We want to add a six-axis industrial robot arm to the catalogue for small machine shops, packing lines and technical colleges. They'd use it to pick, place and assemble. It has to carry 6 kg, with the load's centre up to 100 mm in front of the tool face, and reach 990 mm from the base axis to the wrist centre. I want at least 130°/s on the first three joints and 200°/s on the wrist joints. The base should swing 280° in all and the wrist bend 100° each way. Supply is 220 V, 1 kW mean draw; the drives and controller go in a separate cabinet, on one cable that unplugs.

It goes on the pedestals we already sell: a 300 mm square top with four M12 on a 205 mm square. The cable outlet may hang over the back. Tools fit ISO 9409-1-31.5-4-M5. People also bolt a small air valve on near the elbow; its bracket takes four M4 on 44 × 45 mm. Keep it under 60 kg so it can be installed without a forklift. These shops are dusty and get hosed down, so IP65, and no cables outside to snag.

If power fails, the load mustn't drop and the arm mustn't forget where it is. If the control runs away at full speed, the base, shoulder and elbow must stop without breaking a main casing; a cheap part that needs replacing afterwards is fine. Customers do their own upkeep with ordinary hand tools. We expect to sell 300 a year, and parts and labour should stay under €6,000 each. How it's made and who supplies it is up to you.

# The design

**What 6 kg does to each joint**

I number the joints J1 (base) to J6 (tool). The worst case is the arm stretched level. The payload alone then gives 6 × 9.81 × 1.107 m = 65 N m at J2. With the links' own weight I estimate 179 N m at J2 and 69 N m at J3. At J5 the payload gives 6 × 9.81 × 0.217 m = 13 N m. Weight puts no torque on J1; only inertia does.

**Where the 990 mm comes from**

The shoulder sits 97 mm ahead of the base axis. The upper arm is 450 mm, and the forearm 440 mm long and 50 mm offset: 97 + 450 + √(440² + 50²) = 989.8 mm. A shoulder centred over the base would need 97 mm more arm, which adds 6 N m of payload moment at J2 and more casting.

**Motors at the joints, not shafts through the forearm**

Wrist motors behind the elbow would lighten the forearm, but they need nested shafts and bevel gears, cut and shimmed for 300 arms a year. The €6,000 aim rules that out. Each wrist joint gets a stock 100 W servo close by. Carrying the J6 motor and reducer at the wrist costs about 9.5 N m at J2, or 4 % of its rating.

At J2 the motor fits in line with its reducer, inside an arm 212 mm wide. At J3 it doesn't: the reducer ends 97.5 mm from the arm's middle, and a 118 mm motor behind it would stand more than 90 mm out past the cover. So the J3 motor lies 172 mm down the upper arm and drives by belt. J1, J4 and J5 also use belts. At J1 and J4 this leaves the middle of the joint free for cables.

**Drives, axis by axis**

- **J1:** 750 W, belt 32 to 40 teeth, hollow strain wave unit 80:1, 100:1 in all. Rated 118 N m, peak 304. The stretched arm holds 105 J at 180°/s, which means 21 kg m², so peak torque brings it to speed in 0.22 s.
- **J2:** the J1 unit's 118 N m is too little for 179. A cycloidal unit of 126:1 is rated 245 N m, and the motor gives 2.39 × 126 × 0.75 = 226 N m. I rate the axis at 225, with a peak of 612.
- **J3:** 400 W, 120:1 in all. The reducer limits it to 87 N m against 69.
- **J4, J5, J6:** 100 W each, at 100:1, 80:1 and 50:1, rated 22, 18 and 5.4 N m.

Every reducer carries its link on its own output bearing. Torque crosses the bolted faces by friction, and the dowels on the reducer outputs only set the angle. At a friction of 0.1, ten M5 of grade 12.9 at J1 hold 10 × 9 kN × 0.1 × 36 mm = 324 N m against 304. Twelve at J3 hold 270 N m against 204. But each head then presses on the A356 at 9 kN / 33 mm² = 273 MPa, above its yield. Hardened washers, not in the model yet, must spread this, and the preload that stays must be worked out.

**Forks, with belts on one side and cables on the other**

A one-sided arm would be simpler, and the reducer bearings could carry it. But the cables then need another sealed way across each joint. I use forks at J2, J3 and J5. The reducer is on the near side; on the far side a thin bearing runs on a hollow sleeve that passes the cables. Each sleeve's pilot has 0.3 mm of float, so the bearing centres it and doesn't fight the reducer.

At J2 the sleeve's bore is 132 mm and the motor 104 mm across its corners. A printed PA12 channel leads the cables through that gap.

**Running into the end**

A hardened pin meets a polyurethane buffer at J2 and J3. At 5.5 J a cm³, the J2 buffer of 15 × 28 × 36 mm takes 83 J against an estimated 78. A margin of 6 % on an estimate doesn't show that it's enough: the links must be weighed and the sum redone, or the buffer enlarged. The J3 buffer of 11.5 × 20 × 29 mm takes 37 J. At 180°/s J3 would bring all of that, some 26 J from motion and 11 from the weight, so its drive caps it at 150. Motion then brings 18 J, and the whole is 29.

J1 brings 105 J. A buffer for that needs 19 cm³, which would fill 43 mm of the 22 × 20 mm channel under the turret and have no room to swell, so it couldn't yield. Instead, a mild steel tongue, 14 × 15 mm, bends. At 300 MPa, between its yield and tensile strengths, its plastic moment is about 220 N m, so 27° absorbs 104 J. Two M8 screws, reached from outside, release it.

**Keeping the hose out**

Nine lip seals, with the J2 reducer's own output seal, close the joints and keep that reducer's grease out of its motor. The J1 and J4 seals run on ground steel sleeves, and those on the far-side sleeves run on hard anodising. The screwed covers sit on closed-cell foam, squeezed from 1.5 to 1 mm on steel shims, so tightening can't crush it. The shoulder caps have O-rings.

**Castings, bar and sheet at 300 a year**

The upper arm milled from solid would start as a block of 615 × 212 × 192 mm, or 68 kg. Die-casting tools for nine shapes don't pay at this volume. So the links and bulged covers are sand cast in A356, T6, with 1 to 3° of draft, 2 mm of stock on machined faces and walls mostly of 4 to 7 mm. Seats, lands, stop grooves and holes are cut; most other surfaces stay as cast.

Round pieces are turned from 6061. The shoulder hub is 7075, the tool flange C45 and the J4 cable tube acetal. Flat covers, motor plates and stop blocks are laser cut. Motors, belts, bearings, seals and connectors are stock items; so are the reducers, but those of J1 to J5 are ordered with a dowel hole.

**Wiring that twists**

One connector on the rear box feeds everything. Ten motor cables rise through a 30 mm bore at J1, where 460 mm of free length takes 165° of twist: 359° a metre. Free loops of 480, 490 and 330 mm keep J3, J4 and J5 below that too. At J2 a free bow of 215 mm takes up to 133°, or 619° a metre if none of it goes into bending, so it must be lengthened or its flex life proved. The wrist has its own harness, with plugs under the elbow's back cover.

Two lithium cells behind the connector plate back up the absolute encoders. Either can be changed while the other holds the zero.

**Putting it together and getting back in**

Assembly runs from base to tool. Each reducer goes in before the motor or sleeve that would hide its screws, and the J4 output screws are reached through a plugged hole in the forearm's fork. The main harness is drawn in after the drives and clamped joint by joint. Belts are tightened by sliding the motor plates in their slots.

**Against the brief**

- **Reach:** met at 989.8 mm, 990 to the nearest millimetre.
- **6 kg at 100 mm:** met for holding still, by calculation; the duty in motion, and the shut-in motors' heat, are to be tested. J2 and J3 hold 80 % of their ratings; J5 carries 13 N m of payload, plus a little for the hand, against 18.
- **Speed:** 180, 150 and 150°/s, then 225, 225 and 360. J2 and J4 need 3,150 and 3,750 rpm for this, above the rated 3,000 but below the 5,000 limit. To be tested under load.
- **Swing and bend:** met, 330° against 280° and ±115° against ±100°.
- **Mass:** estimated at 50 to 54 kg; to be weighed.
- **220 V, 1 kW mean:** the voltage is met, the draw is to be measured. The motors add up to 2.2 kW.
- **IP65:** to be tested.
- **Pedestal, tool face, single cable:** met, with the arm's own cables inside. The foot, 254 mm square, has four 13 mm holes on 205 mm; the tool face has four M5 on 31.5 mm.
- **Valve:** its bracket fits, but having nothing outside to snag is missed: no air or signal line runs through the arm, so the valve's own hose and wire lie outside. Both must run inside, from the base to the elbow; whether the J2 channel has room, and where they enter the base and leave the elbow, is to be worked out.
- **Power failure:** met for holding the load; how far a moving arm runs on before it stops is to be tested. The J2 brake holds 3.2 × 126 = 403 N m against 179, J3's 180 against 69, and J4's 35 and J5's 28 against 13 plus the hand. At 0.6 mA in all, the two cells of some 3.6 Ah keep the zeros for over a year. But J3, J4 and J5 brake through their belts, so a broken belt would let that joint fall. The manual therefore has each belt renewed, with its joint propped, well within a service life that is still to be tested.
- **Runaway:** to be tested. The sums assume that the drives cap the speeds above, and leave out the motors' push: over the J2 buffer's 10 mm, at a radius of 80.5, 612 N m adds 76 J to the 78. So each drive must cut its motor's torque and set its brake once its encoder passes the end of the range. The J2 buffer lies 0.5° further on, or 3 ms at 150°/s; whether the cut comes in time is to be worked out. J3's cap of 150°/s, for 31 % less energy of motion than at 180, gives its buffer a reserve of 8 J. J4 to J6 have no hard stops and rely on the controller.
- **Upkeep with hand tools:** met, though awkward in places. The J1 belt is reached from below with the arm laid over, and a new one must be passed over the main harness, whose lower end is freed first. A new J4 belt means unplugging the wrist harness, and the J2 and J3 buffers come out only with that joint taken apart.
- **€6,000:** not costed; parts must be quoted and labour timed before release. Stock servos with belts, sand castings and laser-cut sheet serve it.

The model that follows doesn't have the valve's hose and wire yet, and their way through the arm must be settled before release.

design.py (build123d, millimetres) builds the pieces and their assembly, and ends with product, the parts list, where each made piece names the folder of its shop programs. Its other words: bodies: what moves as one, the first standing still; joins: how the copies of a body hold; joints: a tree, each at 0 in the pose drawn; couples: gears, screws, belts and cables; cables: drawn only; order: each copy with the way it comes from, and how far; show: about six seconds of the product at work; stands: false if it is held, hung or bolted down; mounted: what a wall, door or bench holds; yearly: how many are made in a year; spec: the ratings, loads, sizes and flows of such a product; drives: what moves each axis; tools: tool points with their payload; tolerances: datums, sizes and fits that matter, by piece. Part 1 of 5:

FILE: design.py
import math
from functools import cache
from typing import NamedTuple

from build123d import *


# ---------------------------------------------------------------- axes and pose
J2_X, J2_Z = -97, 356  # shoulder axis, from the middle of the foot
UPPER, OFFSET, FORE, HAND = 450, 50, 440, 117  # J2 to J3, J3 to the J4 line, along it to J5, J5 to the tool face
POSE = {"J1": -8, "J2": 5.5, "J3": -1.5, "J4": 0, "J5": -26, "J6": 0}  # from upper arm upright, forearm level
LIMITS = {"J1": (-165, 165), "J2": (-133, 62), "J3": (-58, 162), "J4": (-170, 170), "J5": (-115, 115), "J6": (-360, 360)}

# ---------------------------------------------------------------- shop sizes
DRAFT, STOCK, LEAD_IN, PLAY = 1, 2, 0.5, 0.04  # casting draft, machining stock, chamfer of a seat, play of a pilot
EDGE_BREAK = 0.3  # the mill breaks the cut edges of the links that a hand meets, and small pieces are tumbled; neither is drawn
WIDE_PLAY, RING_GRIP, PIN_GRIP = 0.12, 0.03, 0.02  # play of a pilot over 80 mm; a bearing seat N7, and the hole that keeps a pin, are this much under size
LARGE_DOWEL, SMALL_DOWEL, DOWEL_PLAY = (5, 12), (3, 10), 0.2  # pressed into a link, they clock it on its reducer, which the pilot alone centres
GASKET, SQUEEZED, SHIM_D = 1.5, 1, 8  # self-adhesive closed-cell foam gaskets, free and fitted; each screw clamps on a steel shim that is bonded to the cover
WEAR_WALL, WEAR_GRIP = 0.3, 0.06  # wall and interference of the steel sleeves that the J1 and J4 seals run on
COATED_PLAY, SLEEVE_FLOAT, CORD = 0.08, 0.3, 1.5  # a cable sleeve's journal is under size by its hard coat and its play; its pilot floats, so that its bearing centres it; O-ring cord
ZERO_MARK = (3, 2)  # two holes, one on each link, stand in line at an axis' zero and take the pins of the setting gauge
PITCH = {3: 0.5, 4: 0.7, 5: 0.8, 6: 1, 8: 1.25}
CLEAR = {3: 3.4, 4: 4.5, 5: 5.5, 6: 6.6, 8: 9}
HEAD = {3: (5.5, 2.5), 4: (7, 3), 5: (8.5, 4), 6: (10, 5), 8: (13, 6)}  # ISO 4762 head and key

# ---------------------------------------------------------------- end stops: a pin on one link meets a polyurethane buffer on the other
# At full speed and reach, with 6 kg 100 mm off the flange, the links, the rotor and the weight's work bring 105 J to J1, 78 J to J2 and, at its capped speed, 29 J to J3.
# The straight buffers of J2 and J3 (70 Shore D: 36 MPa and 5.5 J a cm3 at 28 %) take that in 7 and 8 degrees, at 15 and 7 kN, and have room to swell in their grooves.
# At J1 the mild steel tongue of the stop block bends 27 degrees, at 220 N m and 12 kN; the block is renewed from outside.
STOP_R, STOP_MARGIN = {"J1": 106, "J2": 80.5, "J3": 52.5}, 0.5
STOP_PINS, J2_PIN_THREAD = {"J1": (14, 55), "J2": (16, 60), "J3": (12, 50)}, (8, 16)  # the J2 pin is drawn by this thread, ISO 8735, before the upper arm comes off
STOP_BUFFERS, BUFFER_FOOT = {"J1": (14, 10, 12), "J2": (15, 28, 36), "J3": (11.5, 20, 29)}, 3.5  # across the pin's path, along the pin, along its path; the round edges of the foot
STOP_GROOVES, GROOVE_CORNER, PIN_GAP = {"J2": (19, 31), "J3": (15, 22)}, 3.2, 2  # width and depth; the pin's gap to the floor
GROOVE_BACK, GROOVE_END, KEY_WAY = 5, 16, -4  # the metal under a groove, and behind the J2 buffers; it ends short of the key that reaches the J1 screws
J1_PIN_DEPTH, J1_PIN_BOSS = 44, (18, 170)  # the boss's half width and lower end
J1_BLOCK, J1_TONGUE, J1_BLOCK_PITCH = (80, 14, 15), 14, 64  # a T that hangs through the turret's disc: length, height and thickness of its head; width of its tongue; its screws
J1_BLOCK_R, J1_BLOCK_ANGLE, J1_SLOT = 105, 65, (48, 16, 5.5)  # behind the far shoulder, where a key reaches its screws; the base's pin stands opposite
J1_FLAT, J1_BLOCK_SEAT, J1_BLOCK_PAD = (5, 70), 253, 240  # the corner of its milled seat; a pad under the seat holds the threads
J1_BEVEL = (35, 92, 1.5)  # along that seat the disc's rim is cast bevelled, so that the mill leaves no sharp edge: from and to which angle, and how deep
STOP_BLOCK, STOP_BLOCK_SPOT = (42, 66, 26, 15), (55, 18)  # the J3 pin's steel holder: from, to, half width, thickness; its screws

# ---------------------------------------------------------------- base
FOOT, FOOT_TOP, FOOT_CORNER, FOOT_EDGE, FOOT_PITCH, FOOT_HOLE = 254, 21, 14, 3, 205, 13
PAD, PAD_H = 42, 7
DRUM_R, DRUM_TOP, DRUM_WALL, DRUM_BLEND, DRUM_EDGE = 122, 224, 6, 10, 1.5
BOX_X, BOX_HALF, BOX_LOW, BOX_TOP, BOX_SLOPE, BOX_BLEND = 221, 69, 23, 207, 4.5, 8
BOX_ROOF = 6.5  # thick at its crown, and even from the drum to the connector frame
FLOOR_R, FLOOR_TOP, FLOOR_PLATE_R, FLOOR_T = 107, 20, 118, 3
DECK, DECK_T, DECK_FACED_R = 209, 12, 94
PANEL_Z, PANEL, PANEL_T, PANEL_OPENING = 113, (124, 160), 6, (96, 130)
J1_SEAL, J1_TRACK = (170, 190, 10), 12
J1_POST, J1_PLATE_T = 50, 6

# ---------------------------------------------------------------- turret
DISC_LOW, DISC_TOP, SKIRT_LOW, SKIRT_BORE, CHANNEL_TOP = 227, 256, 213, 154, 247
BARREL_R, BARREL_HALF, BARREL_WALL = 96, 61, 6
WEB_FRONT, WEB_BACK, WEB_SLOPE, WEB_BLEND, BLEND_FRONT = -100, 66, 44, 8, -55
TURRET_FLOOR, FLOOR_FACED, J1_BOSS_R, J1_TUBE = 251, 86, 56, (34, 30, 50, 150, 0.08)  # tube: outside, bore, collar, lower end, interference
FEED_RIBS, FEED_RIB = (90, 180), (20, 235)  # ribs from the skirt feed the J1 boss as it freezes: their angles; width and lower face
HATCH, HATCH_SHOULDER, HATCH_T, HATCH_LAND = (-22, 120, 35, 52), 31, 3, 11  # from and to along the slope, half width at its upper and lower end
J2_OUT, J2_MOTOR_FACE, J2_INPUT_SEAL, J2_BEARING, J2_FAR_SEAL = 92, 17, (30, 72, 8), (140, 175, 18), (140, 180, 12)

# ---------------------------------------------------------------- upper arm
ARM_DEPTH, ARM_WALL, ARM_EDGE = 60, 6, 11
LEG_ROOT, LEG_BLEND = ((78, 55), (ARM_DEPTH, 74)), 20  # each leg flares into its rim
LEG_FLOOR, LEG_FLOOR_R = 85, 98  # the room in each leg runs down round its rim, so that no heavy corner is left
LEG_HALF, WAIST_HALF, LEG_KNEE, WAIST_LOW = 105, 80, 138, 188
FORK_HALF, FORK_TOP, FORK_CORNER, FORK_EDGE = 63.5, 131, 20, 5
FORK_RELIEF = 20  # the crotch rises by this toward the rear, clear of the turret at the J2 stop
RIM_Y, RIM_BORE, RIM_FLOOR, CAP_Y, CAP_T, CAP_SPIGOT = 106, 180, 74, 114, 4, 13.5
RIM_MOUTH, RIM_LEDGE, SLEEVE_ROOM = (182, 7.5), 90, 171  # a relief that the O-ring passes, and the end of the cap's seat
PRY_NOTCH, PRY_AT = (10, 2), (-30, -120)  # two notches under each rim take the levers that lift its cap
HUB_T, HUB_D, HUB_PILOT, HUB_PCD = 8, 172, 138, 163
CHEEK_IN, CHEEK_Y, CHEEK_FLOOR = 66, 95, 76
CHEEK = (69, ARM_DEPTH, 222, 55, 80)  # a keyhole: head radius, half width, length, end radius, blend
CHEEK_POCKET = (56, 48, 210, 40, 60)
CROTCH_Z, RIDGE_R, RIDGE_BLEND, CHEEK_EDGE = 283, 49, 6, 4
ELBOW_COVER, ELBOW_COVER_H, ELBOW_COVER_RIM, COVER_WALL, NOTCH_R = (64, 52, 215, 50, 80), 26, 5, 4, 7
PLATE_T = 4  # motor plates of J3 to J5

# ---------------------------------------------------------------- elbow and roll housing
HUB_R, HUB_HALF, LIP, HUB_BLEND = 67, 64, (-69, -33), 4
TUBE_R, TUBE_WALL, TUBE_FRONT, BULKHEAD = 60.5, 5, -88, 13
BACK_AT, BACK_SLOPE, BACK_TAIL, DOME_H = 73, 38, 14, 18
SADDLES, SADDLE = (-79, -35), (54, 9, 112)  # pads for a valve: length, width, top
J3_OUT, J3_WEB, J3_SEAL, J3_BEARING, J3_FAR_SEAL = 47, 8, (90, 110, 10), (60, 78, 10), (60, 80, 7)
J3_WEB_R = 42  # from here a cone as thick as the web runs out to the hub's wall, and feeds the web as it freezes
ROLL_FRONT, ROLL_R, ROLL_BORE, FLUTES, FLUTE_R = -160, 57, 92.4, (-145, -128, -111), 12
RING_T, RING_PCD, J4_SEAL, J4_TRACK, J4_OUT = 8, 104, (75, 90, 6), 9, -162.5
MOUTH_BORE, MOUTH_R, J4_TUBE, J4_TUBE_FLANGE = 88, 56, (20, 17, 24, -84, 0.1), (32, 2)
ROLL_BACK, PINION_WAY, J4_PLATE_R = (45, 7), (26, 23), 29  # the roll housing's back wall: its bore, which passes the belt, and its thickness; width and depth of the slot for the motor's pulley

# ---------------------------------------------------------------- forearm
NECK_R, COLLAR_R, FORE_END, FORE_SEAT, NECK_PILOT, NECK_BORE = 42, 49, 235, 223.5, 62, 34
FORE_HALF, FORE_FLOOR, TINE_IN, TINE_EDGE, FORE_CROTCH, CROTCH_FLAT = 58, 48, 42, 3, 95, 30
TINE_CAST, TINE_PAD_R, TINE_FACED_R = 43, 51.5, 54.5  # inside each tine a pad is faced, so that the wrist runs between machined faces
FORE_SIDE = (55, 46.5, 207, 5, 30)
FORE_POCKET = (41.5, 35, 192, 10, 30)
CROWN = ((160, 46), (220, 57))  # the top rises toward the neck
FORE_COVER_T, FORE_COVER_BEVEL, PANEL_H = 9, 180, 14
PANEL_LOW, PANEL_HIGH = (39, 28, 175, 6, 8), (31, 20, 159, 6, 12)
ACCESS_D, FORE_FACED, J5_OUT, J5_SEAL, J5_BEARING, J5_FAR_SEAL = 54, 56, 30, (62, 80, 7), (60, 75, 7), (60, 80, 7)
ACCESS_GRIP, ACCESS_GROOVE, ACCESS_L = 0.8, 6.4, 9  # the access plug's neck is over the size of its bore; its groove takes the thickest cast wall; its length

# ---------------------------------------------------------------- wrist
WRIST_R, WRIST_HALF, WRIST_WALL, TAIL = 54, 40.5, 5, (58, 32.5, 50)
NOSE_R, NOSE_BLEND, NOSE_SEAT, ADAPTER_END, NOSE_STEP, NOSE_END, TIP_R = 39.5, 4, 72, 80, 95, 107, 32
NOSE_PCD, ADAPTER_PILOT, J6_MOTOR_FACE, J6_OUT, J6_SEAL, J5_WEB = 72, 63, 46, 102, (45, 55, 6), 5
TOOL_PCD, TOOL_PILOT, TOOL_RECESS, TOOL_STEP = 31.5, 40, 20, 4  # ISO 9409-1-31.5-4-M5

# ---------------------------------------------------------------- harness
POWER_D, ENCODER_D = 5, 4
HARNESS_CLIP, ARM_CLIP, FORE_CLIP, CLIP_ARM, CLIP_BAND, CLIP_POST = 16, 14, 10, 7, 1.5, 35  # each clip is 0.7 to 1 mm smaller than its bundle of 10, 8 or 4 cables
GUIDE_AT, GUIDE_R, GUIDE_WALL, GUIDE_HALF, GUIDE_EAR = 67.5, 56, 2.5, 13.5, (77, 20, 3)  # the channel past the J2 motor: angle on the sleeve, floor, wall, half angle; radius, angle and thickness of its ears
BUSH_L, BUSH_GRIP, TIE = 8, 0.4, (4.8, 1.2)
# No two plugs are alike, so none mates with another's socket.
J3_PLUGS, J3_PLUG_EAR = {"J3 power plug": (32, 14, 10), "J3 encoder plug": (22, 10, 7)}, 11.5  # length, width, height
WRIST_PLUGS = {"Wrist power plug": (12, 32, 6), "Wrist encoder plug": (10, 26, -5.5)}  # diameter, length, place across the J4 motor; one behind the other, they pass the J4 tube
# Where each motor's power and encoder cable lie in a bundle of ten, eight, six, four and two.
TEN = {"J6": [(0.2, -1.4), (-1.9, 6.2)], "J5": [(4.5, -3.9), (0.6, 3.1)], "J4": [(-5.9, -0.5), (4.1, 5)], "J3": [(5.9, 0.9), (-5.2, 3.9)], "J2": [(-3.4, -4.9), (0.8, -6.4)]}
EIGHT = {"J6": [(0, 0.3), (-2.3, 4.8)], "J5": [(0.3, -4.8), (1.7, 5.1)], "J4": [(-4.1, -2.5), (4.7, 2.5)], "J3": [(4.4, -2), (-5, 1.9)]}
SIX = {"J6": [(0, -4.1), (0, 1)], "J5": [(4, -1.1), (3.2, 3.3)], "J4": [(-4, -1.1), (-3.2, 3.3)]}
FOUR = {"J6": [(-2.5, -1.7), (-2, 2.8)], "J5": [(2.5, -1.7), (2, 2.8)]}
TWO = {"J6": [(0, -2), (0, 2.5)]}
BAND = {j: [(power * 5.4, -2.3), (encoder * 5.4, 2.3)] for j, power, encoder in (("J6", -0.5, -0.5), ("J5", 0.5, 0.5), ("J4", -1.5, 1.5), ("J3", 1.5, -1.5))}  # the eight in two flat layers

UP = (Align.CENTER, Align.CENTER, Align.MIN)
DOWN = (Align.CENTER, Align.CENTER, Align.MAX)


# ---------------------------------------------------------------- places and features
def polar(r, angle):
    return r * math.cos(math.radians(angle)), r * math.sin(math.radians(angle))


def ring(pcd, count, start=0):
    return [polar(pcd / 2, start + 360 * k / count) for k in range(count)]


def both(*spots):
    return [(x, side * y) for x, y in spots for side in ((1, -1) if y else (1,))]


def top(z):
    return Plane((0, 0, z), (1, 0, 0), (0, 0, 1))


def under(z):
    return Plane((0, 0, z), (1, 0, 0), (0, 0, -1))


def side(y, x=0, z=0, along=(1, 0, 0), out=None):
    """A face across a pitch axis; it looks away from the middle of the arm unless out says otherwise."""
    return Plane((x, y, z), along, (0, out or math.copysign(1, y), 0))


def end(x, z=0, out=-1):
    """A face across a roll axis; its own x points down."""
    return Plane((x, 0, z), (0, 0, -1), (out, 0, 0))


def slope(x, z, distance, angle):
    """A face that falls toward the rear at that angle, at a distance from the axis through x, z; its own x points downhill."""
    nz, nx = polar(1, angle)
    return Plane((x + nx * distance, 0, z + nz * distance), (nz, 0, -nx), (nx, 0, nz))


class Holes(NamedTuple):
    """Like holes in one face. kind: drill, tap or ream; blind ones end in the drill's point; sink: a counterbore's diameter and depth; fine: a fine pitch; mouth: a countersink's diameter."""
    at: Plane
    spots: list
    d: float
    depth: float
    kind: str = "drill"
    blind: bool = False
    sink: tuple = None
    fine: float = 0
    mouth: float = 0

    @property
    def pitch(self):
        return self.fine or PITCH.get(self.d, 0)

    @property
    def drill(self):
        return {"drill": self.d, "tap": round(self.d - self.pitch + 0.01, 1), "ream": round(self.d - (0.2 if self.d < 13 else 0.5), 1)}[self.kind]

    @property
    def drilled(self):
        return self.depth + self.blind * {"drill": 0, "tap": 3 * self.pitch, "ream": 1}[self.kind]


class Seat(NamedTuple):
    """A stepped bore: (diameter, depth, is it a fit) from the mouth inward. Fits have a lead-in."""
    at: Plane
    steps: list


def taps(at, spots, d, depth, blind=False):
    return Holes(at, spots, d, depth, "tap", blind)


def zero_mark(point, outward, broken=False):
    return Holes(Plane(point, z_dir=outward).offset(LEAD_IN), [(0, 0)], ZERO_MARK[0], ZERO_MARK[1] + LEAD_IN, blind=True, mouth=broken * (ZERO_MARK[0] + 2 * (LEAD_IN + EDGE_BREAK)))


def scaled(bundle, by):
    return {j: [(u * by, v * by) for u, v in pair] for j, pair in bundle.items()}


def clip_reach(d):
    """From a P-clip's screw to the middle of its bundle, across and up."""
    return d / 2 + CLIP_ARM, d / 2 + CLIP_BAND


def turned(points, at=Plane.XY):
    """The body of revolution of (radius, height) corners about the plane's normal; a third number rounds or, if negative, chamfers that corner."""
    with BuildPart() as body:
        with BuildSketch(Plane.XZ):
            add(outline(points))
        revolve(axis=Axis.Z)
    return at.location * body.part


def outline(points):
    with BuildSketch() as shape:
        make_face(Wire.make_polygon([p[:2] for p in points]).edges())
        for x, y, size in (p for p in points if len(p) > 2):
            corner = shape.vertices().sort_by_distance((x, y, 0))[0]
            fillet(corner, size) if size > 0 else chamfer(corner, -size)
    return shape.sketch


def keyhole(r, half, length, end_r, blend):
    """A round head on the origin that blends into a strip along +x."""
    with BuildSketch() as shape:
        add(outline([(0, -half), (length, -half, end_r), (length, half, end_r), (0, half)]))
        Circle(r)
        fillet([v for v in shape.vertices() if abs(abs(v.Y) - half) < 0.01 and 0 < v.X < r], blend)
    return shape.sketch


def inset(sizes, by):
    r, half, length, end_r, blend = sizes
    return r - by, half - by, length - by, max(end_r - by, 3), blend + by


def oblong(length, width, corner, x=0):
    with BuildSketch() as shape:
        with Locations((x, 0)):
            RectangleRounded(length, width, corner)
    return shape.sketch


def disc(r, x=0):
    with BuildSketch() as shape:
        with Locations((x, 0)):
            Circle(r)
    return shape.sketch


def sector(inner, outer, start, stop):
    with BuildSketch() as shape:
        with BuildLine():
            for r in (inner, outer):
                CenterArc((0, 0), r, start, stop - start)
            for angle in (start, stop):
                Line(polar(inner, angle), polar(outer, angle))
        make_face()
    return shape.sketch


def prism(shape, at, amount, taper=0, two_ways=False):
    with BuildPart() as body:
        with BuildSketch(at):
            add(shape)
        extrude(amount=amount, taper=taper, both=two_ways)
    return body.part


def rod(at, d, low, high):
    return Solid.make_cylinder(d / 2, high - low, at.offset(low))


def cut(*bodies):
    add(list(bodies), mode=Mode.SUBTRACT)


def face_off(at, size=800):
    """Machines away all that stands above the plane."""
    cut(rod(at, size, 0, 40))


def bore(*seats):
    for seat in seats:
        points, above = [(0, 2 * STOCK)], 0
        for d, depth, fit in seat.steps:
            rise = 0 if above else 2 * STOCK
            points += [(d / 2 + LEAD_IN, rise)] * bool(fit and rise)
            points += [(d / 2 + LEAD_IN, -above), (d / 2, -above - LEAD_IN)] if fit else [(d / 2, rise - above)]
            points, above = points + [(d / 2, -depth)], depth
        cut(turned(points + [(0, -above)], seat.at))


def cored(seat):
    """What the core leaves of a seat: stock on every wall and shoulder."""
    points, above = [(0, 2 * STOCK)], -2 * STOCK
    for k, (d, depth, _) in enumerate(seat.steps):
        floor = depth - STOCK if k < len(seat.steps) - 1 else depth + 1
        points, above = points + [(d / 2 - STOCK, -above), (d / 2 - STOCK, -floor)], floor
    return turned(points + [(0, -above)], seat.at)


def drill(*groups):
    for g in groups:
        mouth = [(g.mouth / 2, 0), (g.d / 2, (g.d - g.mouth) / 2)] if g.mouth else [(g.d / 2, 0)]
        points = [(0, 0)] + ([(g.sink[0] / 2, 0), (g.sink[0] / 2, -g.sink[1]), (g.d / 2, -g.sink[1])] if g.sink else mouth) + [(g.d / 2, -g.depth)]
        if g.blind and g.kind != "drill":
            points += [(g.drill / 2, -g.depth), (g.drill / 2, -g.drilled)]
        tool = turned(points + [(0, -g.drilled - 0.3 * g.drill * g.blind)])
        cut(*[g.at.location * Pos(x, y) * tool for x, y in g.spots])


def rim(edges, radius, height, axis="Z"):
    return [e for e in edges.filter_by(GeomType.CIRCLE) if abs(e.radius - radius) < 0.01 and abs(getattr(e.arc_center, axis) - height) < 0.01]


# ---------------------------------------------------------------- bought drive parts
class Servo(NamedTuple):
    """A flanged AC servo motor with brake and absolute encoder; its flange face lies on z = 0, the shaft points up, the plugs toward +x."""
    name: str
    frame: float
    corners: float
    length: float
    flange: float
    pilot: float
    pcd: float
    screw: int
    shaft: float
    shaft_l: float
    key: float
    grams: float

    @property
    def spots(self):
        return ring(self.pcd, 4, 45)

    def plug(self, encoder):
        """The middle of the encoder's plug, or of that for power and brake."""
        start, stop, hand = (BRAKE_END, 1, 1) if encoder else (STATOR_END, BRAKE_END, -1)
        return Vector(self.frame / 2 + PLUG_H / 2, hand * (self.frame / 10 + 0.5), -(start + stop) / 2 * self.length)


SERVO_750 = Servo("AC servo motor 750 W, 220 V, 2.39 N m, 3000 rpm (5000 at most), 80 frame, with 24 V brake 3.2 N m and 17 bit multi-turn absolute encoder", 80, 104, 122, 8, 70, 90, 6, 19, 35, 6, 2700)
SERVO_400 = Servo("AC servo motor 400 W, 220 V, 1.27 N m, 3000 rpm (5000 at most), 60 frame, with 24 V brake 1.5 N m and 17 bit multi-turn absolute encoder, on flying leads", 60, 79, 118, 6, 50, 70, 4, 14, 30, 5, 1550)
SERVO_100 = Servo("AC servo motor 100 W, 220 V, 0.32 N m, 3000 rpm (5000 at most), 40 frame, with 24 V brake 0.35 N m and 17 bit multi-turn absolute encoder", 40, 53, 95, 5, 30, 46, 3, 8, 25, 3, 560)
SERVO_100_SEALED = SERVO_100._replace(name=f"{SERVO_100.name}, with shaft oil seal")  # its seal keeps the grease of the J6 reducer from the brake
STATOR_END, BRAKE_END, PLUG_H, PLUG_L = 0.56, 0.8, 7, 12  # shares of a motor's length; its plugs, or the outlets of its leads


class Reducer(NamedTuple):
    """A closed reducer on its own output bearing; the output face lies on z = 0 and looks up. dowel: it is ordered with a locating hole for that pin."""
    name: str
    ratio: int
    od: float
    flange: float
    pcd: float
    count: int
    screw: int
    body: float
    front: float
    back: float
    out_d: float
    out_spots: list
    out_screw: int
    out_depth: float
    bore: float
    shaft: float
    in_d: float
    in_l: float
    grams: float
    in_pcd: float = 0
    in_screw: int = 0
    dowel: tuple = None
    dowel_angle: float = 0
    set_screw: float = 5

    @property
    def seat(self):
        return self.front + self.flange

    @property
    def length(self):
        return self.seat + self.back + self.in_l

    @property
    def spots(self):
        return ring(self.pcd, self.count, 180 / self.count)

    @property
    def out_taps(self):
        return taps(top(0), self.out_spots, self.out_screw, self.out_depth)

    def dowel_hole(self, at, through=None, hand=1, grip=PIN_GRIP):
        """The reamed hole for the output's dowel, in a face that lies on the output."""
        spot = polar(math.hypot(*self.out_spots[0]), hand * self.dowel_angle)
        return Holes(at, [spot], self.dowel[0] - grip, through or self.dowel[1] / 2, "ream", not through)

    @property
    def in_taps(self):
        return taps(under(-self.length), ring(self.in_pcd, 6), self.in_screw, 5.4)


J1_OUT_R, J1_SPARE_AT, J1_DOWEL_AT = 36, 120, 240  # no key reaches these two places of the J1 output's circle; one takes the dowel
J1_GEAR = Reducer("strain wave reducer size 32 with hollow shaft and raised output, 80 to 1, 118 N m", 80, 147, 11, 132, 12, 5, 115, 14, 32.5, 97, [polar(J1_OUT_R, a) for a in range(0, 360, 30) if a not in (J1_SPARE_AT, J1_DOWEL_AT)], 5, 10, 36, 44, 54, 7, 4360, 45, 4, LARGE_DOWEL, J1_DOWEL_AT)
J2_GEAR = Reducer("cycloidal reducer 25N with input gear, 126 to 1, 245 N m rated, 612 N m peak, main bearing 784 N m", 126, 133, 20, 123, 16, 5, 113, 22, 20, 94, ring(68, 8), 8, 14, 0, 30, 30, 9, 3800, dowel=LARGE_DOWEL, dowel_angle=22.5, set_screw=16)
J3_GEAR = Reducer("strain wave reducer size 25, hat type, high-torque series, 100 to 1, 87 N m", 100, 110, 12, 102, 12, 4, 90, 29, 3.5, 76, ring(50, 12, 15), 5, 8, 29, 35, 42, 6, 1800, 35.5, 3, SMALL_DOWEL)
J4_GEAR = Reducer("strain wave reducer size 20 with hollow shaft and raised output, 50 to 1, 25 N m", 50, 90, 8, 84, 12, 3, 74, 11, 25.5, 62, ring(46, 8, 22.5), 4, 8, 21, 26, 34, 6, 1330, 27.5, 3, SMALL_DOWEL)
J5_GEAR = Reducer("strain wave reducer size 17, flat type with input shaft, 80 to 1, 22 N m", 80, 80, 5, 73, 12, 3, 62, 18, 2, 54, ring(40, 8, 22.5), 3, 8, 0, 20, 8, 20.5, 560, dowel=SMALL_DOWEL)
J6_GEAR = Reducer("strain wave reducer size 14, cup type, 50 to 1, 5.4 N m", 50, 64, 6, 57, 8, 3, 50, 16, 14, 42, [(0, 0), (0, 15), (-15, 0), (0, -15)], 4, 8, 0, 18, 18, 10, 480)
OUT_PROUD, PULLEY_WEB = 4, 15.5


class Stage(NamedTuple):
    """A toothed belt from the input pulley, on the origin, to the motor pulley on +x."""
    pitch: int
    teeth: int
    wheel: int
    pinion: int

    @property
    def form(self):
        """Belt width, back and land off the pitch line, height and radius of its teeth, pulley face, flange, hub length."""
        return {5: (15, 1.17, 0.57, 2.06, 1.49, 17, 1.5, 8), 3: (9, 0.8, 0.38, 1.17, 0.87, 10.3, 1.2, 7.5)}[self.pitch]

    @property
    def groove(self):
        """Depth, radius and tip radius of an HTD pulley's groove."""
        return {5: (2.1, 1.6, 0.5), 3: (1.25, 1, 0.3)}[self.pitch]

    def radius(self, teeth):
        return teeth * self.pitch / (2 * math.pi)

    @property
    def centres(self):
        r1, r2, c = self.radius(self.wheel), self.radius(self.pinion), self.teeth * self.pitch / 2
        for _ in range(30):
            a = math.asin((r1 - r2) / c)
            c = (self.teeth * self.pitch - r1 * (math.pi + 2 * a) - r2 * (math.pi - 2 * a)) / (2 * math.cos(a))
        return c

    @property
    def lean(self):
        return math.asin((self.radius(self.wheel) - self.radius(self.pinion)) / self.centres)

    @property
    def phases(self):
        """The turn of each pulley that lays a groove under a belt tooth."""
        start = math.pi / 2 - self.lean
        turns = start - self.pitch / 2 / self.radius(self.wheel), start - (self.pitch / 2 - self.centres * math.cos(self.lean)) / self.radius(self.pinion)
        return math.degrees(turns[0]) % (360 / self.wheel), math.degrees(turns[1]) % (360 / self.pinion)


J1_BELT, J3_BELT, J4_BELT, J5_BELT = Stage(5, 64, 40, 32), Stage(5, 102, 36, 30), Stage(3, 52, 40, 20), Stage(3, 118, 24, 24)

# ---------------------------------------------------------------- seats and holes, all but those of the foot and the covers
J1_OUT = DECK + J1_GEAR.seat
J1_POSTS = both((22, 76), (68, 52))
J1_SEAT = Seat(top(DRUM_TOP), [(J1_SEAL[1], J1_SEAL[2], True), (J1_SEAL[1] - 6, DRUM_TOP - DECK, False), (J1_GEAR.body, DRUM_TOP - DECK + DECK_T + STOCK, True)])
J1_TAPS = taps(top(DECK), J1_GEAR.spots, J1_GEAR.screw, DECK_T)
J1_POST_TAPS = taps(top(DECK), J1_POSTS, 6, DECK_T)
J1_PIN_HOLE = Holes(top(DRUM_TOP), [polar(-STOP_R["J1"], J1_BLOCK_ANGLE)], STOP_PINS["J1"][0] - PIN_GRIP, J1_PIN_DEPTH, "ream", True)
BASE_EARTH_TAP = taps(top(DECK), [(-5, -85)], 4, DECK_T)
BASE_CLIP_TAP = taps(top(J1_PLATE_T), [(34, 76.5)], 4, J1_PLATE_T)
FOOT_HOLES = Holes(under(0), both((FOOT_PITCH / 2, FOOT_PITCH / 2), (-FOOT_PITCH / 2, FOOT_PITCH / 2)), FOOT_HOLE, FOOT_TOP)
FOOT_SINKS = Holes(top(FOOT_TOP - 1.5), FOOT_HOLES.spots, FOOT_HOLE, 2, mouth=FOOT_HOLE + 1.5)  # the upper mouths are broken
FOOT_DOWELS = Holes(under(0), [(91, 117), (-91, -117)], 8, 10, "ream", True)
FLOOR_TAPS = taps(under(PAD_H), ring(FLOOR_R + FLOOR_PLATE_R, 6, 30), 4, 7, True)
BOX_FACE = Plane((BOX_X, 0, PANEL_Z), (0, 1, 0), (1, 0, 0))
BOX_TAPS = taps(BOX_FACE, both((55, 72), (55, 0), (-55, 72), (-55, 0)), 4, 8, True)

J1_HUB_SEAT = Seat(under(J1_OUT - 3), [(J1_GEAR.out_d, 3, True), (J1_TUBE[2], TURRET_FLOOR - J1_OUT + 3 + STOCK, True)])
J1_HUB_HOLES = Holes(under(J1_OUT), [(x, -y) for x, y in J1_GEAR.out_spots], CLEAR[J1_GEAR.out_screw], TURRET_FLOOR - J1_OUT)
J1_DOWEL = J1_GEAR.dowel_hole(J1_HUB_HOLES.at, hand=-1)
J1_BLOCK_FACE = Plane((*polar(J1_BLOCK_R, J1_BLOCK_ANGLE), J1_BLOCK_SEAT), polar(1, J1_BLOCK_ANGLE - 90), (0, 0, 1))
J1_BLOCK_TAPS = taps(J1_BLOCK_FACE, [(x * J1_BLOCK_PITCH / 2, 0) for x in (-1, 1)], 8, J1_BLOCK_SEAT - J1_BLOCK_PAD)
J2_FLANGE = J2_OUT - J2_GEAR.seat
J2_WALL = J2_FLANGE - J2_GEAR.back - 1  # the wall between reducer and motor; the seal in it keeps the grease from the brake
J2_SEAT = Seat(side(-BARREL_HALF, J2_X, J2_Z), [(J2_GEAR.od + 1, BARREL_HALF - J2_FLANGE, False), (J2_GEAR.body, BARREL_HALF - J2_WALL, True), (J2_INPUT_SEAL[1], BARREL_HALF - J2_WALL + J2_INPUT_SEAL[2], True),
                                                (SERVO_750.pilot, BARREL_HALF - J2_MOTOR_FACE + STOCK, True)])
J2_TAPS = taps(side(-J2_FLANGE, J2_X, J2_Z), J2_GEAR.spots, J2_GEAR.screw, 12, True)
J2_DEEP, J3_DEEP, J5_DEEP = J2_FAR_SEAL[2] + J2_BEARING[2], J3_FAR_SEAL[2] + J3_BEARING[2], J5_FAR_SEAL[2] + J5_BEARING[2]  # on each cable side a lip seal stands in front of the bearing
J2_BEARING_SEAT = Seat(side(BARREL_HALF, J2_X, J2_Z), [(J2_FAR_SEAL[1], J2_FAR_SEAL[2], True), (J2_BEARING[1] - RING_GRIP, J2_DEEP, True), (J2_BEARING[1] - 8, J2_DEEP + 5, False)])
J2_MOTOR_SEAT = Seat(side(-J2_MOTOR_FACE, J2_X, J2_Z, out=1).offset(STOCK), [(SERVO_750.corners + 4, STOCK, False)])
J2_MOTOR_TAPS = taps(side(-J2_MOTOR_FACE, J2_X, J2_Z, out=1), SERVO_750.spots, SERVO_750.screw, J2_WALL - J2_MOTOR_FACE)
HATCH_FACE = slope(J2_X, J2_Z, BARREL_R - HATCH_T - SQUEEZED, WEB_SLOPE)
HATCH_SPOTS = both((HATCH[0] + 5.5, 19), (56, HATCH[3] - 5.5), (HATCH[1] - 8, HATCH[3] - 5.5))
HATCH_TAPS = taps(HATCH_FACE, HATCH_SPOTS, 4, 9.5, True)

HUB_SEAT = Seat(side(-RIM_Y), [(*RIM_MOUTH, False), (RIM_BORE, RIM_Y - J2_OUT, True), (HUB_PILOT, RIM_Y - FORK_HALF, True)])
HUB_TAPS = taps(side(-J2_OUT), ring(HUB_PCD, 12, 15), 5, 10, True)
HUB_DOWEL = Holes(HUB_TAPS.at, [(HUB_PCD / 2, 0)], LARGE_DOWEL[0], LARGE_DOWEL[1] / 2 + 1, "ream", True)
J2_SLEEVE = (J2_BEARING[0], 144, 168, 6, 132, RIM_FLOOR - BARREL_HALF + J2_DEEP, 156, 8, 5)  # journal, pilot, flange and its thickness, bore, reach, screw circle, screws, thread
J3_SLEEVE = (J3_BEARING[0], 62, 82, 5, 52, CHEEK_FLOOR - HUB_HALF + J3_DEEP, 72, 6, 4)
J5_SLEEVE = (J5_BEARING[0], J5_GEAR.body, 80, 4, 54, FORE_FLOOR - WRIST_HALF + J5_DEEP, J5_GEAR.pcd, 6, 3)
J2_SLEEVE_SEAT = Seat(side(RIM_Y), [(*RIM_MOUTH, False), (RIM_BORE, RIM_Y - RIM_LEDGE, True), (SLEEVE_ROOM, RIM_Y - RIM_FLOOR, False), (J2_SLEEVE[1], RIM_Y - FORK_HALF, True)])
J2_SLEEVE_TAPS = taps(side(RIM_FLOOR), ring(*J2_SLEEVE[6:8], 180 / J2_SLEEVE[7]), J2_SLEEVE[8], RIM_FLOOR - FORK_HALF)
GUIDE_TAPS = taps(top(J2_SLEEVE[3]), [polar(GUIDE_EAR[0], GUIDE_AT + s * GUIDE_EAR[1]) for s in (-1, 1)], 4, J2_SLEEVE[3])
SHOULDER_CLIP_TAP = taps(top(J2_SLEEVE[3]), [(J2_SLEEVE[6] / 2, 0)], 4, J2_SLEEVE[3])
J2_PIN_HOLE = Holes(HUB_TAPS.at, [(-STOP_R["J2"], 0)], STOP_PINS["J2"][0] - PIN_GRIP, J2_OUT - FORK_HALF, "ream")
PRY_NOTCHES = [side(y * RIM_Y, along=(x, 0, z)) for y in (-1, 1) for x, z in (polar(1, a) for a in PRY_AT)]
CAP_GRIP = RIM_Y - 4  # the set screws lie outside the O-ring
CAP_TAPS = [taps(Plane((x * BARREL_R, 0, z * BARREL_R), (0, 1, 0), (x, 0, z)), [(CAP_GRIP, 0), (-CAP_GRIP, 0)], 4, BARREL_R - RIM_MOUTH[0] / 2 + 0.5) for x, z in (polar(1, 15), polar(1, -90))]


def cheek(y):
    return side(y, 0, UPPER, (0, 0, -1))


ELBOW_COVER_SPOTS = both((-63, 0), (111, 54), (216, 0))
J3_PLATE_SPOTS = both((J3_BELT.centres - 38, 38), (J3_BELT.centres - 6, 40))
J3_SEAT = Seat(cheek(-CHEEK_FLOOR), [(J3_GEAR.body, CHEEK_FLOOR - CHEEK_IN, True)])
J3_TAPS = taps(cheek(-CHEEK_FLOOR), J3_GEAR.spots, J3_GEAR.screw, CHEEK_FLOOR - CHEEK_IN)
J3_PLATE_TAPS = taps(cheek(-CHEEK_FLOOR), J3_PLATE_SPOTS, 5, CHEEK_FLOOR - CHEEK_IN)
J3_SLEEVE_SEAT = Seat(cheek(CHEEK_FLOOR), [(J3_SLEEVE[1], CHEEK_FLOOR - CHEEK_IN, True)])
J3_SLEEVE_TAPS = taps(cheek(CHEEK_FLOOR), ring(*J3_SLEEVE[6:8], 180 / J3_SLEEVE[7]), J3_SLEEVE[8], CHEEK_FLOOR - CHEEK_IN)
J3_PIN_HOLE = Holes(cheek(CHEEK_FLOOR), [(STOP_R["J3"], 0)], STOP_PINS["J3"][0] + PIN_GRIP, CHEEK_FLOOR - CHEEK_IN, "ream")
STOP_BLOCK_TAPS = taps(cheek(CHEEK_FLOOR), both(STOP_BLOCK_SPOT), 6, CHEEK_FLOOR - CHEEK_IN)
ARM_CLIP_TAP = taps(cheek(CHEEK_FLOOR), [(114, -ARM_CLIP / 2 - CLIP_ARM)], 4, 5, True)
ARM_PLUG_TAPS = taps(cheek(CHEEK_FLOOR), both((110, 26)), 4, 5, True)
ELBOW_COVER_TAPS = [taps(cheek(s * CHEEK_Y), ELBOW_COVER_SPOTS, 4, 9, True) for s in (-1, 1)]

J3_HUB_SEAT = Seat(side(-HUB_HALF), [(J3_SEAL[1], J3_SEAL[2], True), (J3_GEAR.body + 3, HUB_HALF - J3_OUT - 3, False), (J3_GEAR.out_d, HUB_HALF - J3_OUT, True), (40, HUB_HALF - J3_OUT + J3_WEB + STOCK, False)])
J3_HUB_HOLES = Holes(side(-J3_OUT), J3_GEAR.out_spots, CLEAR[J3_GEAR.out_screw], J3_WEB)
J3_DOWEL = J3_GEAR.dowel_hole(J3_HUB_HOLES.at, J3_WEB)
J3_BOSS = STOP_GROOVES["J3"][1] + GROOVE_BACK
J3_BEARING_SEAT = Seat(side(HUB_HALF), [(J3_FAR_SEAL[1], J3_FAR_SEAL[2], True), (J3_BEARING[1] - RING_GRIP, J3_DEEP, True), (J3_BEARING[1] - 6, J3_BOSS + 1, False)])
J3_HEAD_SEAT = Seat(side(J3_WEB - J3_OUT + STOCK, out=1), [(60, STOCK, False)])
ROLL_FACE = end(TUBE_FRONT, OFFSET)  # the J4 drive lies flat on it, on two dowels and six evenly spaced screws that come through from the seal ring
ROLL_TAPS = taps(ROLL_FACE, ring(RING_PCD, 6, 30), 4, BULKHEAD + 2)
ROLL_DOWELS = Holes(ROLL_FACE, both(polar(RING_PCD / 2, 120)), LARGE_DOWEL[0] - PIN_GRIP, LARGE_DOWEL[1] / 2, "ream", True)
BACK_FACE = slope(0, 0, BACK_AT, BACK_SLOPE).shift_origin(((BACK_AT - OFFSET * math.cos(math.radians(BACK_SLOPE))) / math.sin(math.radians(BACK_SLOPE)), 0, OFFSET))
BACK_SPOTS = both((-87, 0), (-45, 44), (3, 48))
BACK_TAPS = taps(BACK_FACE, BACK_SPOTS, 4, 7.5, True)
SADDLE_TAPS = taps(top(SADDLE[2]), both(*[(x, SADDLE[0] / 2 - SADDLE[1] / 2) for x in SADDLES]), 4, 5, True)

FORE_COVER_SPOTS = both((-47, 0), (101, 40.5), (200, 40.5))
J5_PLATE_SPOTS = both((J5_BELT.centres - 24, 27.5), (J5_BELT.centres + 37, 27.5))
J5_SEAT, J5_SLEEVE_SEAT = [Seat(side(s * FORE_FLOOR), [(J5_GEAR.body, FORE_FLOOR - TINE_IN + STOCK, True)]) for s in (-1, 1)]
J5_TAPS = taps(side(-FORE_FLOOR), J5_GEAR.spots, J5_GEAR.screw, FORE_FLOOR - TINE_IN)
J5_PLATE_TAPS = taps(side(-FORE_FLOOR), J5_PLATE_SPOTS, 4, 7)
J5_SLEEVE_TAPS = taps(side(FORE_FLOOR), ring(*J5_SLEEVE[6:8], 180 / J5_SLEEVE[7]), J5_SLEEVE[8], FORE_FLOOR - TINE_IN)
FORE_CLIP_TAP = taps(side(FORE_FLOOR), [(100, 10)], 4, 5, True)
FORE_COVER_TAPS = [taps(side(s * FORE_HALF), FORE_COVER_SPOTS, 4, 9, True) for s in (-1, 1)]
ACCESS_SEAT = Seat(end(FORE_CROTCH), [(ACCESS_D, 7, True)])
NECK_SEAT = Seat(end(FORE_END, out=1), [(NECK_PILOT, 3, True), (NECK_BORE, FORE_END - FORE_SEAT + STOCK, False)])
NECK_HOLES = Holes(end(FORE_END - 3, out=1), J4_GEAR.out_spots, CLEAR[J4_GEAR.out_screw], FORE_END - 3 - FORE_SEAT)
NECK_DOWEL = J4_GEAR.dowel_hole(NECK_HOLES.at, NECK_HOLES.depth, grip=0)

J5_HUB_SEAT = Seat(side(-WRIST_HALF), [(J5_SEAL[1], J5_SEAL[2], True), (J5_GEAR.out_d, WRIST_HALF - J5_OUT, True), (28, WRIST_HALF - J5_OUT + J5_WEB + STOCK, False)])
J5_HUB_HOLES = Holes(side(-J5_OUT), J5_GEAR.out_spots, CLEAR[J5_GEAR.out_screw], J5_WEB)
J5_DOWEL = J5_GEAR.dowel_hole(J5_HUB_HOLES.at, J5_WEB)
J5_BEARING_SEAT = Seat(side(WRIST_HALF), [(J5_FAR_SEAL[1], J5_FAR_SEAL[2], True), (J5_BEARING[1] - RING_GRIP, J5_DEEP, True), (J5_BEARING[1] - 5, J5_DEEP + 3, False)])
J5_HEAD_SEAT = Seat(side(J5_WEB - J5_OUT + STOCK, out=1), [(48, STOCK, False)])
ADAPTER_SEAT = Seat(end(-NOSE_SEAT), [(ADAPTER_PILOT, NOSE_SEAT - J6_MOTOR_FACE + 2, True)])
NOSE_SPOTS = ring(NOSE_PCD, 6)
NOSE_TAPS = taps(end(-NOSE_SEAT), NOSE_SPOTS, 3, 8, True)

J2_MARK, J4_MARK = polar(1, -140), polar(1, -75)
BASE_MARKS = [zero_mark((0, DRUM_R, DRUM_TOP - 5), (0, 1, 0), True)]
TURRET_MARKS = [zero_mark((0, DRUM_R, DISC_LOW + 5), (0, 1, 0), True), zero_mark((J2_X + (BARREL_R - 0.9) * J2_MARK[0], BARREL_HALF - 6, J2_Z + (BARREL_R - 0.9) * J2_MARK[1]), (J2_MARK[0], 0, J2_MARK[1]), True)]
ARM_MARKS = [zero_mark((BARREL_R * J2_MARK[0], FORK_HALF + 6, BARREL_R * J2_MARK[1]), (J2_MARK[0], 0, J2_MARK[1])), zero_mark((CHEEK[0], -CHEEK_IN - 8, UPPER), (1, 0, 0))]
ELBOW_MARKS = [zero_mark((HUB_R - 1, 5 - HUB_HALF, 0), (1, 0, 0))]
FORE_MARKS = [zero_mark((0, TINE_IN + 7, -FORE_SIDE[0]), (0, 0, -1))]
WRIST_MARKS = [zero_mark((0, WRIST_HALF - 5, 0.5 - WRIST_R), (0, 0, -1))]


# ---------------------------------------------------------------- cast links: the outside and the core as cast, then the machining
# The foundry delivers them heat-treated to T6
@cache
def base_outside():
    half, lean = FOOT / 2, FOOT / 2 * math.tan(math.radians(DRAFT))  # the square foot is drafted from the parting
    plan = outline([(half + lean / 2, 0), (half - lean / 2, half, FOOT_CORNER), (lean / 2 - half, half, FOOT_CORNER), (-half - lean / 2, 0)])
    rise = (BOX_X - 60) * math.tan(math.radians(BOX_SLOPE))
    with BuildPart() as root:  # the drum's blend runs out into the foot's round edge
        add(prism(plan, top(5), FOOT_TOP - 2))
        fillet([e for e in root.edges().group_by(Axis.Z)[-1] if e.center().Y > 1], 2 * FOOT_EDGE)
        add(rod(top(5), 2 * DRUM_R + 4, 0, 55))
        add(turned([(0, 5), (DRUM_R + 16, 5), (DRUM_R + 16, FOOT_TOP - 3), (DRUM_R - 1, FOOT_TOP + 1, DRUM_BLEND), (DRUM_R - 1, 60), (0, 60)]), mode=Mode.INTERSECT)
    with BuildPart() as foot:
        add(prism(outline([(0, -2 * STOCK), (half, lean - 2 * STOCK), (half, FOOT_TOP - lean), (0, FOOT_TOP)]), Plane.YZ, FOOT, 0, True))
        add(prism(plan, top(-10), 80), mode=Mode.INTERSECT)
        fillet([e for e in foot.edges() if e.center().Z > FOOT_TOP / 2 and e.center().Y > 1], FOOT_EDGE)
        add(root.part)
        mirror(about=Plane.XZ)
    with BuildPart() as box:
        add(prism(outline([(60, BOX_LOW - 1), (BOX_X + STOCK + 1, BOX_LOW - 1), (BOX_X + STOCK + 1, BOX_TOP), (60, BOX_TOP + rise)]), Plane.XZ, BOX_HALF, DRAFT, True))
        fillet([e for e in box.edges() if abs(abs(e.center().Y) - BOX_HALF) < 0.01 and e.center().X > 70], 6)
    with BuildPart() as body:
        add(turned([(0, 5), (DRUM_R, 5), (DRUM_R, DRUM_TOP + STOCK), (0, DRUM_TOP + STOCK + 5)], top(0).rotated((0, 0, 180))))
        add(box.part)
        fillet([e for e in body.edges() if abs(math.hypot(e.center().X, e.center().Y) - DRUM_R) < 0.5 and e.center().X > 60 and BOX_LOW - 3 < e.center().Z < DRUM_TOP - 2], BOX_BLEND)
        add(foot.part)
        add(prism(outline([(60, 10), (half - 1, 10), (half - 1, 34), (60, 34)]), Plane.XZ, BOX_HALF - 2, DRAFT, True))  # the slit between box and foot is closed
    return body.part


@cache
def base_core():
    r, deck = DRUM_R - DRUM_WALL, DECK - DECK_T - STOCK
    roof = [(BOX_X + STOCK + 1 - (z + BOX_ROOF - BOX_TOP) / math.tan(math.radians(BOX_SLOPE)), z) for z in (BOX_TOP - BOX_ROOF, DECK - 1)]
    with BuildPart() as box:
        add(prism(outline([(60, BOX_LOW + DRUM_WALL), (roof[0][0], BOX_LOW + DRUM_WALL), *roof, (60, DECK - 1)]), Plane.XZ, BOX_HALF - DRUM_WALL, 0, True))
        split(bisect_by=Plane.YZ.offset(BOX_X - 8), keep=Keep.BOTTOM)
        fillet(box.edges(), 3)
        cut(rod(top(deck - 2), 2 * r - 12, 0, 40))
        for x, y in BOX_TAPS.spots:  # pads keep the connector plate's threads blind
            cut(prism(oblong(24, 14, 5), BOX_FACE.shift_origin((BOX_X, x + math.copysign(5, x), PANEL_Z + y)), -15))
    with BuildPart() as core:
        add(turned([(0, -6), (FLOOR_R, -6), (FLOOR_R, FLOOR_TOP), (r, FLOOR_TOP, 1), (r, DECK - 1, 4), (r - 13, DECK - 1, 4), (r - 13, deck, 4), (0, deck)]))
        add(box.part)
        add(prism(oblong(40, SERVO_750.frame + 10, 4, r - 17), top(FLOOR_TOP - 5), 17))  # room for the J1 motor to slide
        cut(prism(oblong(DRUM_R - DECK_FACED_R + 4, 2 * J1_PIN_BOSS[0], 6, (DRUM_R + DECK_FACED_R + 5) / 2), top(J1_PIN_BOSS[1]).rotated((0, 0, J1_BLOCK_ANGLE + 180)), 45))  # a boss under the stop pin
        add(prism(oblong(*PANEL_OPENING, 10), BOX_FACE.offset(-12), 12 + 2 * STOCK))
        add(rod(top(DRUM_TOP), J1_SEAL[1] - 20, 0, 9))
        add(cored(J1_SEAT))
    return core.part

def make_base():
    with BuildPart() as base:
        add(base_outside())
        cut(base_core())
        face_off(under(0))
        face_off(top(DRUM_TOP))
        face_off(BOX_FACE)
        chamfer(rim(base.edges(), DRUM_R, DRUM_TOP), DRUM_EDGE)
        with Locations((0, 0, PAD_H)):  # the foot stands on four pads
            Box(2 * FOOT, FOOT - 2 * PAD, 20, align=DOWN, mode=Mode.SUBTRACT)
            Box(FOOT - 2 * PAD, 2 * FOOT, 20, align=DOWN, mode=Mode.SUBTRACT)
        bore(J1_SEAT)
        cut(rod(under(DECK - DECK_T), 2 * DECK_FACED_R, 0, 2 * STOCK))
        drill(J1_TAPS, J1_POST_TAPS, J1_PIN_HOLE, FOOT_HOLES, FOOT_SINKS, FOOT_DOWELS, FLOOR_TAPS, BOX_TAPS, BASE_EARTH_TAP, *BASE_MARKS)
    return base.part


def turret_profile(wall, slope_wall, floor):
    """The barrel with the web behind it, seen along J2."""
    r, at = BARREL_R - wall, slope(J2_X, J2_Z, BARREL_R - slope_wall, WEB_SLOPE)
    back = WEB_BACK - wall
    knee = at.origin.Z - (back - at.origin.X) * math.tan(math.radians(WEB_SLOPE))
    swing = math.degrees(math.acos((BARREL_R - slope_wall) / r))
    crest = tuple(c + v for c, v in zip((J2_X, J2_Z), polar(r, 90 - WEB_SLOPE + swing)))
    front = WEB_FRONT + wall
    chin = (front, J2_Z - math.sqrt(r * r - (front - J2_X) ** 2))
    with BuildSketch() as shape:
        with BuildLine():
            Polyline(chin, (front, floor), (back, floor), (back, knee), crest)
            ThreePointArc(crest, (J2_X - r, J2_Z), chin)
        make_face()
        fillet(shape.vertices().sort_by_distance((back, knee, 0))[0], 4)
    return shape.sketch


STOP_FACE = {"J2": side(-BARREL_HALF, J2_X, J2_Z, (-1, 0, 0)), "J3": side(HUB_HALF, 0, 0, (0, 0, -1))}


def stop_ends(joint, beyond):
    """The angles, in the face that holds the groove, that lie so far past the pin's middle at the two ends of its travel."""
    past = STOP_MARGIN + math.degrees(math.asin(beyond / STOP_R[joint]))
    return -LIMITS[joint][1] - past, -LIMITS[joint][0] + past


def buffer_places(joint):
    """Each buffer lies on a chord of the groove, clear of both its walls; its own y points to its foot."""
    r, length = STOP_R[joint], STOP_BUFFERS[joint][2]
    return [Rot(0, 0, angle) * Pos(r - length**2 / (16 * r), 0) * Rot(0, 0, turn) for angle, turn in zip(stop_ends(joint, (STOP_PINS[joint][0] + length) / 2), (180, 0))]


def stop_groove(joint, by=0):
    """The pin's path, less a margin; it ends square behind each buffer."""
    r, half, length = STOP_R[joint], STOP_GROOVES[joint][0] / 2 - by, STOP_BUFFERS[joint][2]
    with BuildSketch() as shape:
        add(sector(r - half, r + half, *stop_ends(joint, STOP_PINS[joint][0] / 2 + length + 4)))
        with Locations(*[at * Pos(0, length / 2 - by) for at in buffer_places(joint)]):
            Rectangle(r, 20, align=(Align.CENTER, Align.MIN), mode=Mode.SUBTRACT)
        if by < GROOVE_CORNER:
            fillet(shape.vertices(), GROOVE_CORNER - by)
    return shape.sketch


def groove(joint, stock=0):
    """The groove as it is milled, or as it is cored."""
    depth = STOP_GROOVES[joint][1]
    return prism(stop_groove(joint, stock), STOP_FACE[joint].offset(stock - depth), depth + stock)


def hatch_outline(by=0):
    """It narrows toward its upper end, clear of the J2 bearing."""
    start, stop, narrow, wide = HATCH[0] - by, HATCH[1] + by, HATCH[2] + by, HATCH[3] + by
    half = [(start, narrow, 8 + by), (HATCH_SHOULDER, wide, 30), (stop, wide, 8 + by)]
    return outline(half + [(x, -y, r) for x, y, r in half[::-1]])


def hatch_opening(by=0):
    start, stop, narrow, wide = HATCH[0] + HATCH_LAND + by, HATCH[1] - HATCH_LAND - by, HATCH[2] - HATCH_LAND - by, HATCH[3] - HATCH_LAND - by
    half = [(start, narrow, 5), (HATCH_SHOULDER + 9 + by, narrow, 5), (HATCH_SHOULDER + 9 + by, wide, 4), (stop, wide, 10)]
    return outline(half + [(x, -y, r) for x, y, r in half[::-1]])


@cache
def turret_outside():
    def root(at):
        return [(at + 20, DISC_TOP - 6), (at + 20, DISC_TOP - 1.5), (at - 0.4, DISC_TOP + 1.5, WEB_BLEND), (at - 0.4, DISC_TOP + 16)]

    with BuildPart() as bevel:
        low = J1_BLOCK_SEAT - J1_BEVEL[2]
        add(turned([(DRUM_R + 1, low - 1), (DRUM_R + 1, low + 6), (DRUM_R - 6, low + 6)]))
        add(prism(sector(DRUM_R - 10, DRUM_R + 10, *J1_BEVEL[:2]), top(low - 2), 10), mode=Mode.INTERSECT)
    with BuildPart() as plate:
        add(turned([(0, DISC_LOW - STOCK), (DRUM_R, DISC_LOW - STOCK), (DRUM_R, DISC_TOP + 1.2, 5), (0, DISC_TOP + 1.2)]))
        add(prism(outline([(-140, 200), (140, 200), (140, DISC_TOP + 1), (-140, DISC_TOP + 1)]), Plane.XZ, DRUM_R + 2, DRAFT, True), mode=Mode.INTERSECT)
        cut(bevel.part)
    with BuildPart() as blend:  # where the web meets the disc, clear of the upper arm's rims
        add(prism(outline(root(BARREL_HALF) + [(-p[0], *p[1:]) for p in root(BARREL_HALF)[::-1]]), Plane.YZ, 100, 0, True))
        add(prism(outline(root(WEB_BACK) + [(BLEND_FRONT, DISC_TOP + 16), (BLEND_FRONT, DISC_TOP - 6)]), Plane.XZ, 100, DRAFT, True), mode=Mode.INTERSECT)
        add(rod(top(0), 2 * DRUM_R - 12, 0, J2_Z), mode=Mode.INTERSECT)
    with BuildPart() as body:
        add(prism(turret_profile(0, 0, DISC_LOW + 10), Plane.XZ, BARREL_HALF, DRAFT, True))
        add(plate.part)
        add(blend.part)
        add(rod(top(0), J1_SEAL[0] + 2 * STOCK, SKIRT_LOW - STOCK, DISC_LOW))
        for y in (-1, 1):  # stock on the barrel's ends
            add(turned([(0, -1), (BARREL_R - 1.5, -1), (BARREL_R - 2, STOCK), (0, STOCK)], side(y * BARREL_HALF, J2_X, J2_Z)))
    return body.part


@cache
def turret_core():
    boss, wall = J2_GEAR.od / 2 + 4, J2_MOTOR_FACE - STOCK - BARREL_HALF
    with BuildPart() as backing:  # of the J2 stop groove
        add(prism(sector(boss - 2, BARREL_R, *stop_ends("J2", STOP_PINS["J2"][0] / 2 + STOP_BUFFERS["J2"][2] + GROOVE_END)), STOP_FACE["J2"], -STOP_GROOVES["J2"][1] - GROOVE_BACK))
        split(bisect_by=Plane.YZ.offset(KEY_WAY), keep=Keep.BOTTOM)
    with BuildPart() as room:
        add(prism(turret_profile(BARREL_WALL, BARREL_WALL + 6, TURRET_FLOOR + STOCK), Plane.XZ, BARREL_HALF - BARREL_WALL, 0, True))
        fillet(room.edges().filter_by(Plane.XZ), 3)
        cut(turned([(0, 0), (boss, 0), (boss, wall + 14), (boss - 9, wall + 8), (boss - 9, wall, 4), (0, wall)], J2_SEAT.at))
        cut(backing.part)
        cut(rod(J2_BEARING_SEAT.at, 2 * BARREL_R - 6, -J2_DEEP - 4, 0))
    with BuildPart() as channel:  # the J1 stop pin runs in here
        add(turned([(STOP_R["J1"] - 12, DISC_LOW - 4), (STOP_R["J1"] + 10, DISC_LOW - 4), (STOP_R["J1"] + 10, CHANNEL_TOP, 3), (STOP_R["J1"] - 12, CHANNEL_TOP, 3)]))
        cut(prism(oblong(J1_BLOCK[0] + 4, 50, 1), J1_BLOCK_FACE, -J1_BLOCK_TAPS.depth))
    with BuildPart() as skirt:
        add(turned([(0, SKIRT_LOW - 4), (SKIRT_BORE / 2, SKIRT_LOW - 4), (SKIRT_BORE / 2, CHANNEL_TOP - 2, 3), (J1_BOSS_R, CHANNEL_TOP - 2, 3), (J1_BOSS_R, J1_OUT - 3 - STOCK), (0, J1_OUT - 3 - STOCK)]))
        for angle in FEED_RIBS:
            cut(prism(oblong(FEED_RIB[0], 40, 3), Plane((0, 0, FEED_RIB[1] + 20), polar(1, angle + 90), polar(1, angle)), SKIRT_BORE))
    with BuildPart() as core:
        add([room.part, skirt.part, channel.part])
        add([cored(s) for s in (J1_HUB_SEAT, J2_SEAT, J2_BEARING_SEAT)])
        add(groove("J2", STOCK))
        add(prism(hatch_opening(), HATCH_FACE.offset(-9), 14))
    return core.part


SKIRT = J1_SEAL[0] - 2 * WEAR_WALL


def make_turret():
    with BuildPart() as turret:
        add(turret_outside())
        cut(turret_core())
        for y in (-1, 1):
            cut(rod(side(y * BARREL_HALF, J2_X, J2_Z), 2 * BARREL_R - 2, 0, 2 * STOCK))
        cut(turned([(0, 200), (130, 200), (130, DISC_LOW), (SKIRT / 2, DISC_LOW), (SKIRT / 2, SKIRT_LOW, -1), (0, SKIRT_LOW)]))
        cut(rod(J1_HUB_SEAT.at, 2 * J1_BOSS_R + 4, 0, 2 * STOCK))
        bore(J1_HUB_SEAT, J2_SEAT, J2_BEARING_SEAT, J2_MOTOR_SEAT)
        cut(rod(top(TURRET_FLOOR), FLOOR_FACED, 0, 2 * STOCK))
        cut(prism(hatch_outline(0.5), HATCH_FACE, 10), groove("J2"))
        with BuildSketch(side(J1_FLAT[1], J1_FLAT[0], J1_BLOCK_SEAT + 10)):  # the seat of the J1 stop block, and the slot for its tongue
            SlotCenterPoint((DRUM_R / 2, 0), (0, 0), 20)
        extrude(amount=DRUM_R, mode=Mode.SUBTRACT)
        cut(prism(oblong(*J1_SLOT), J1_BLOCK_FACE, -J1_BLOCK_TAPS.depth))
        drill(J1_HUB_HOLES, J1_DOWEL, J1_BLOCK_TAPS, J2_TAPS, J2_MOTOR_TAPS, HATCH_TAPS, *TURRET_MARKS)
    return turret.part
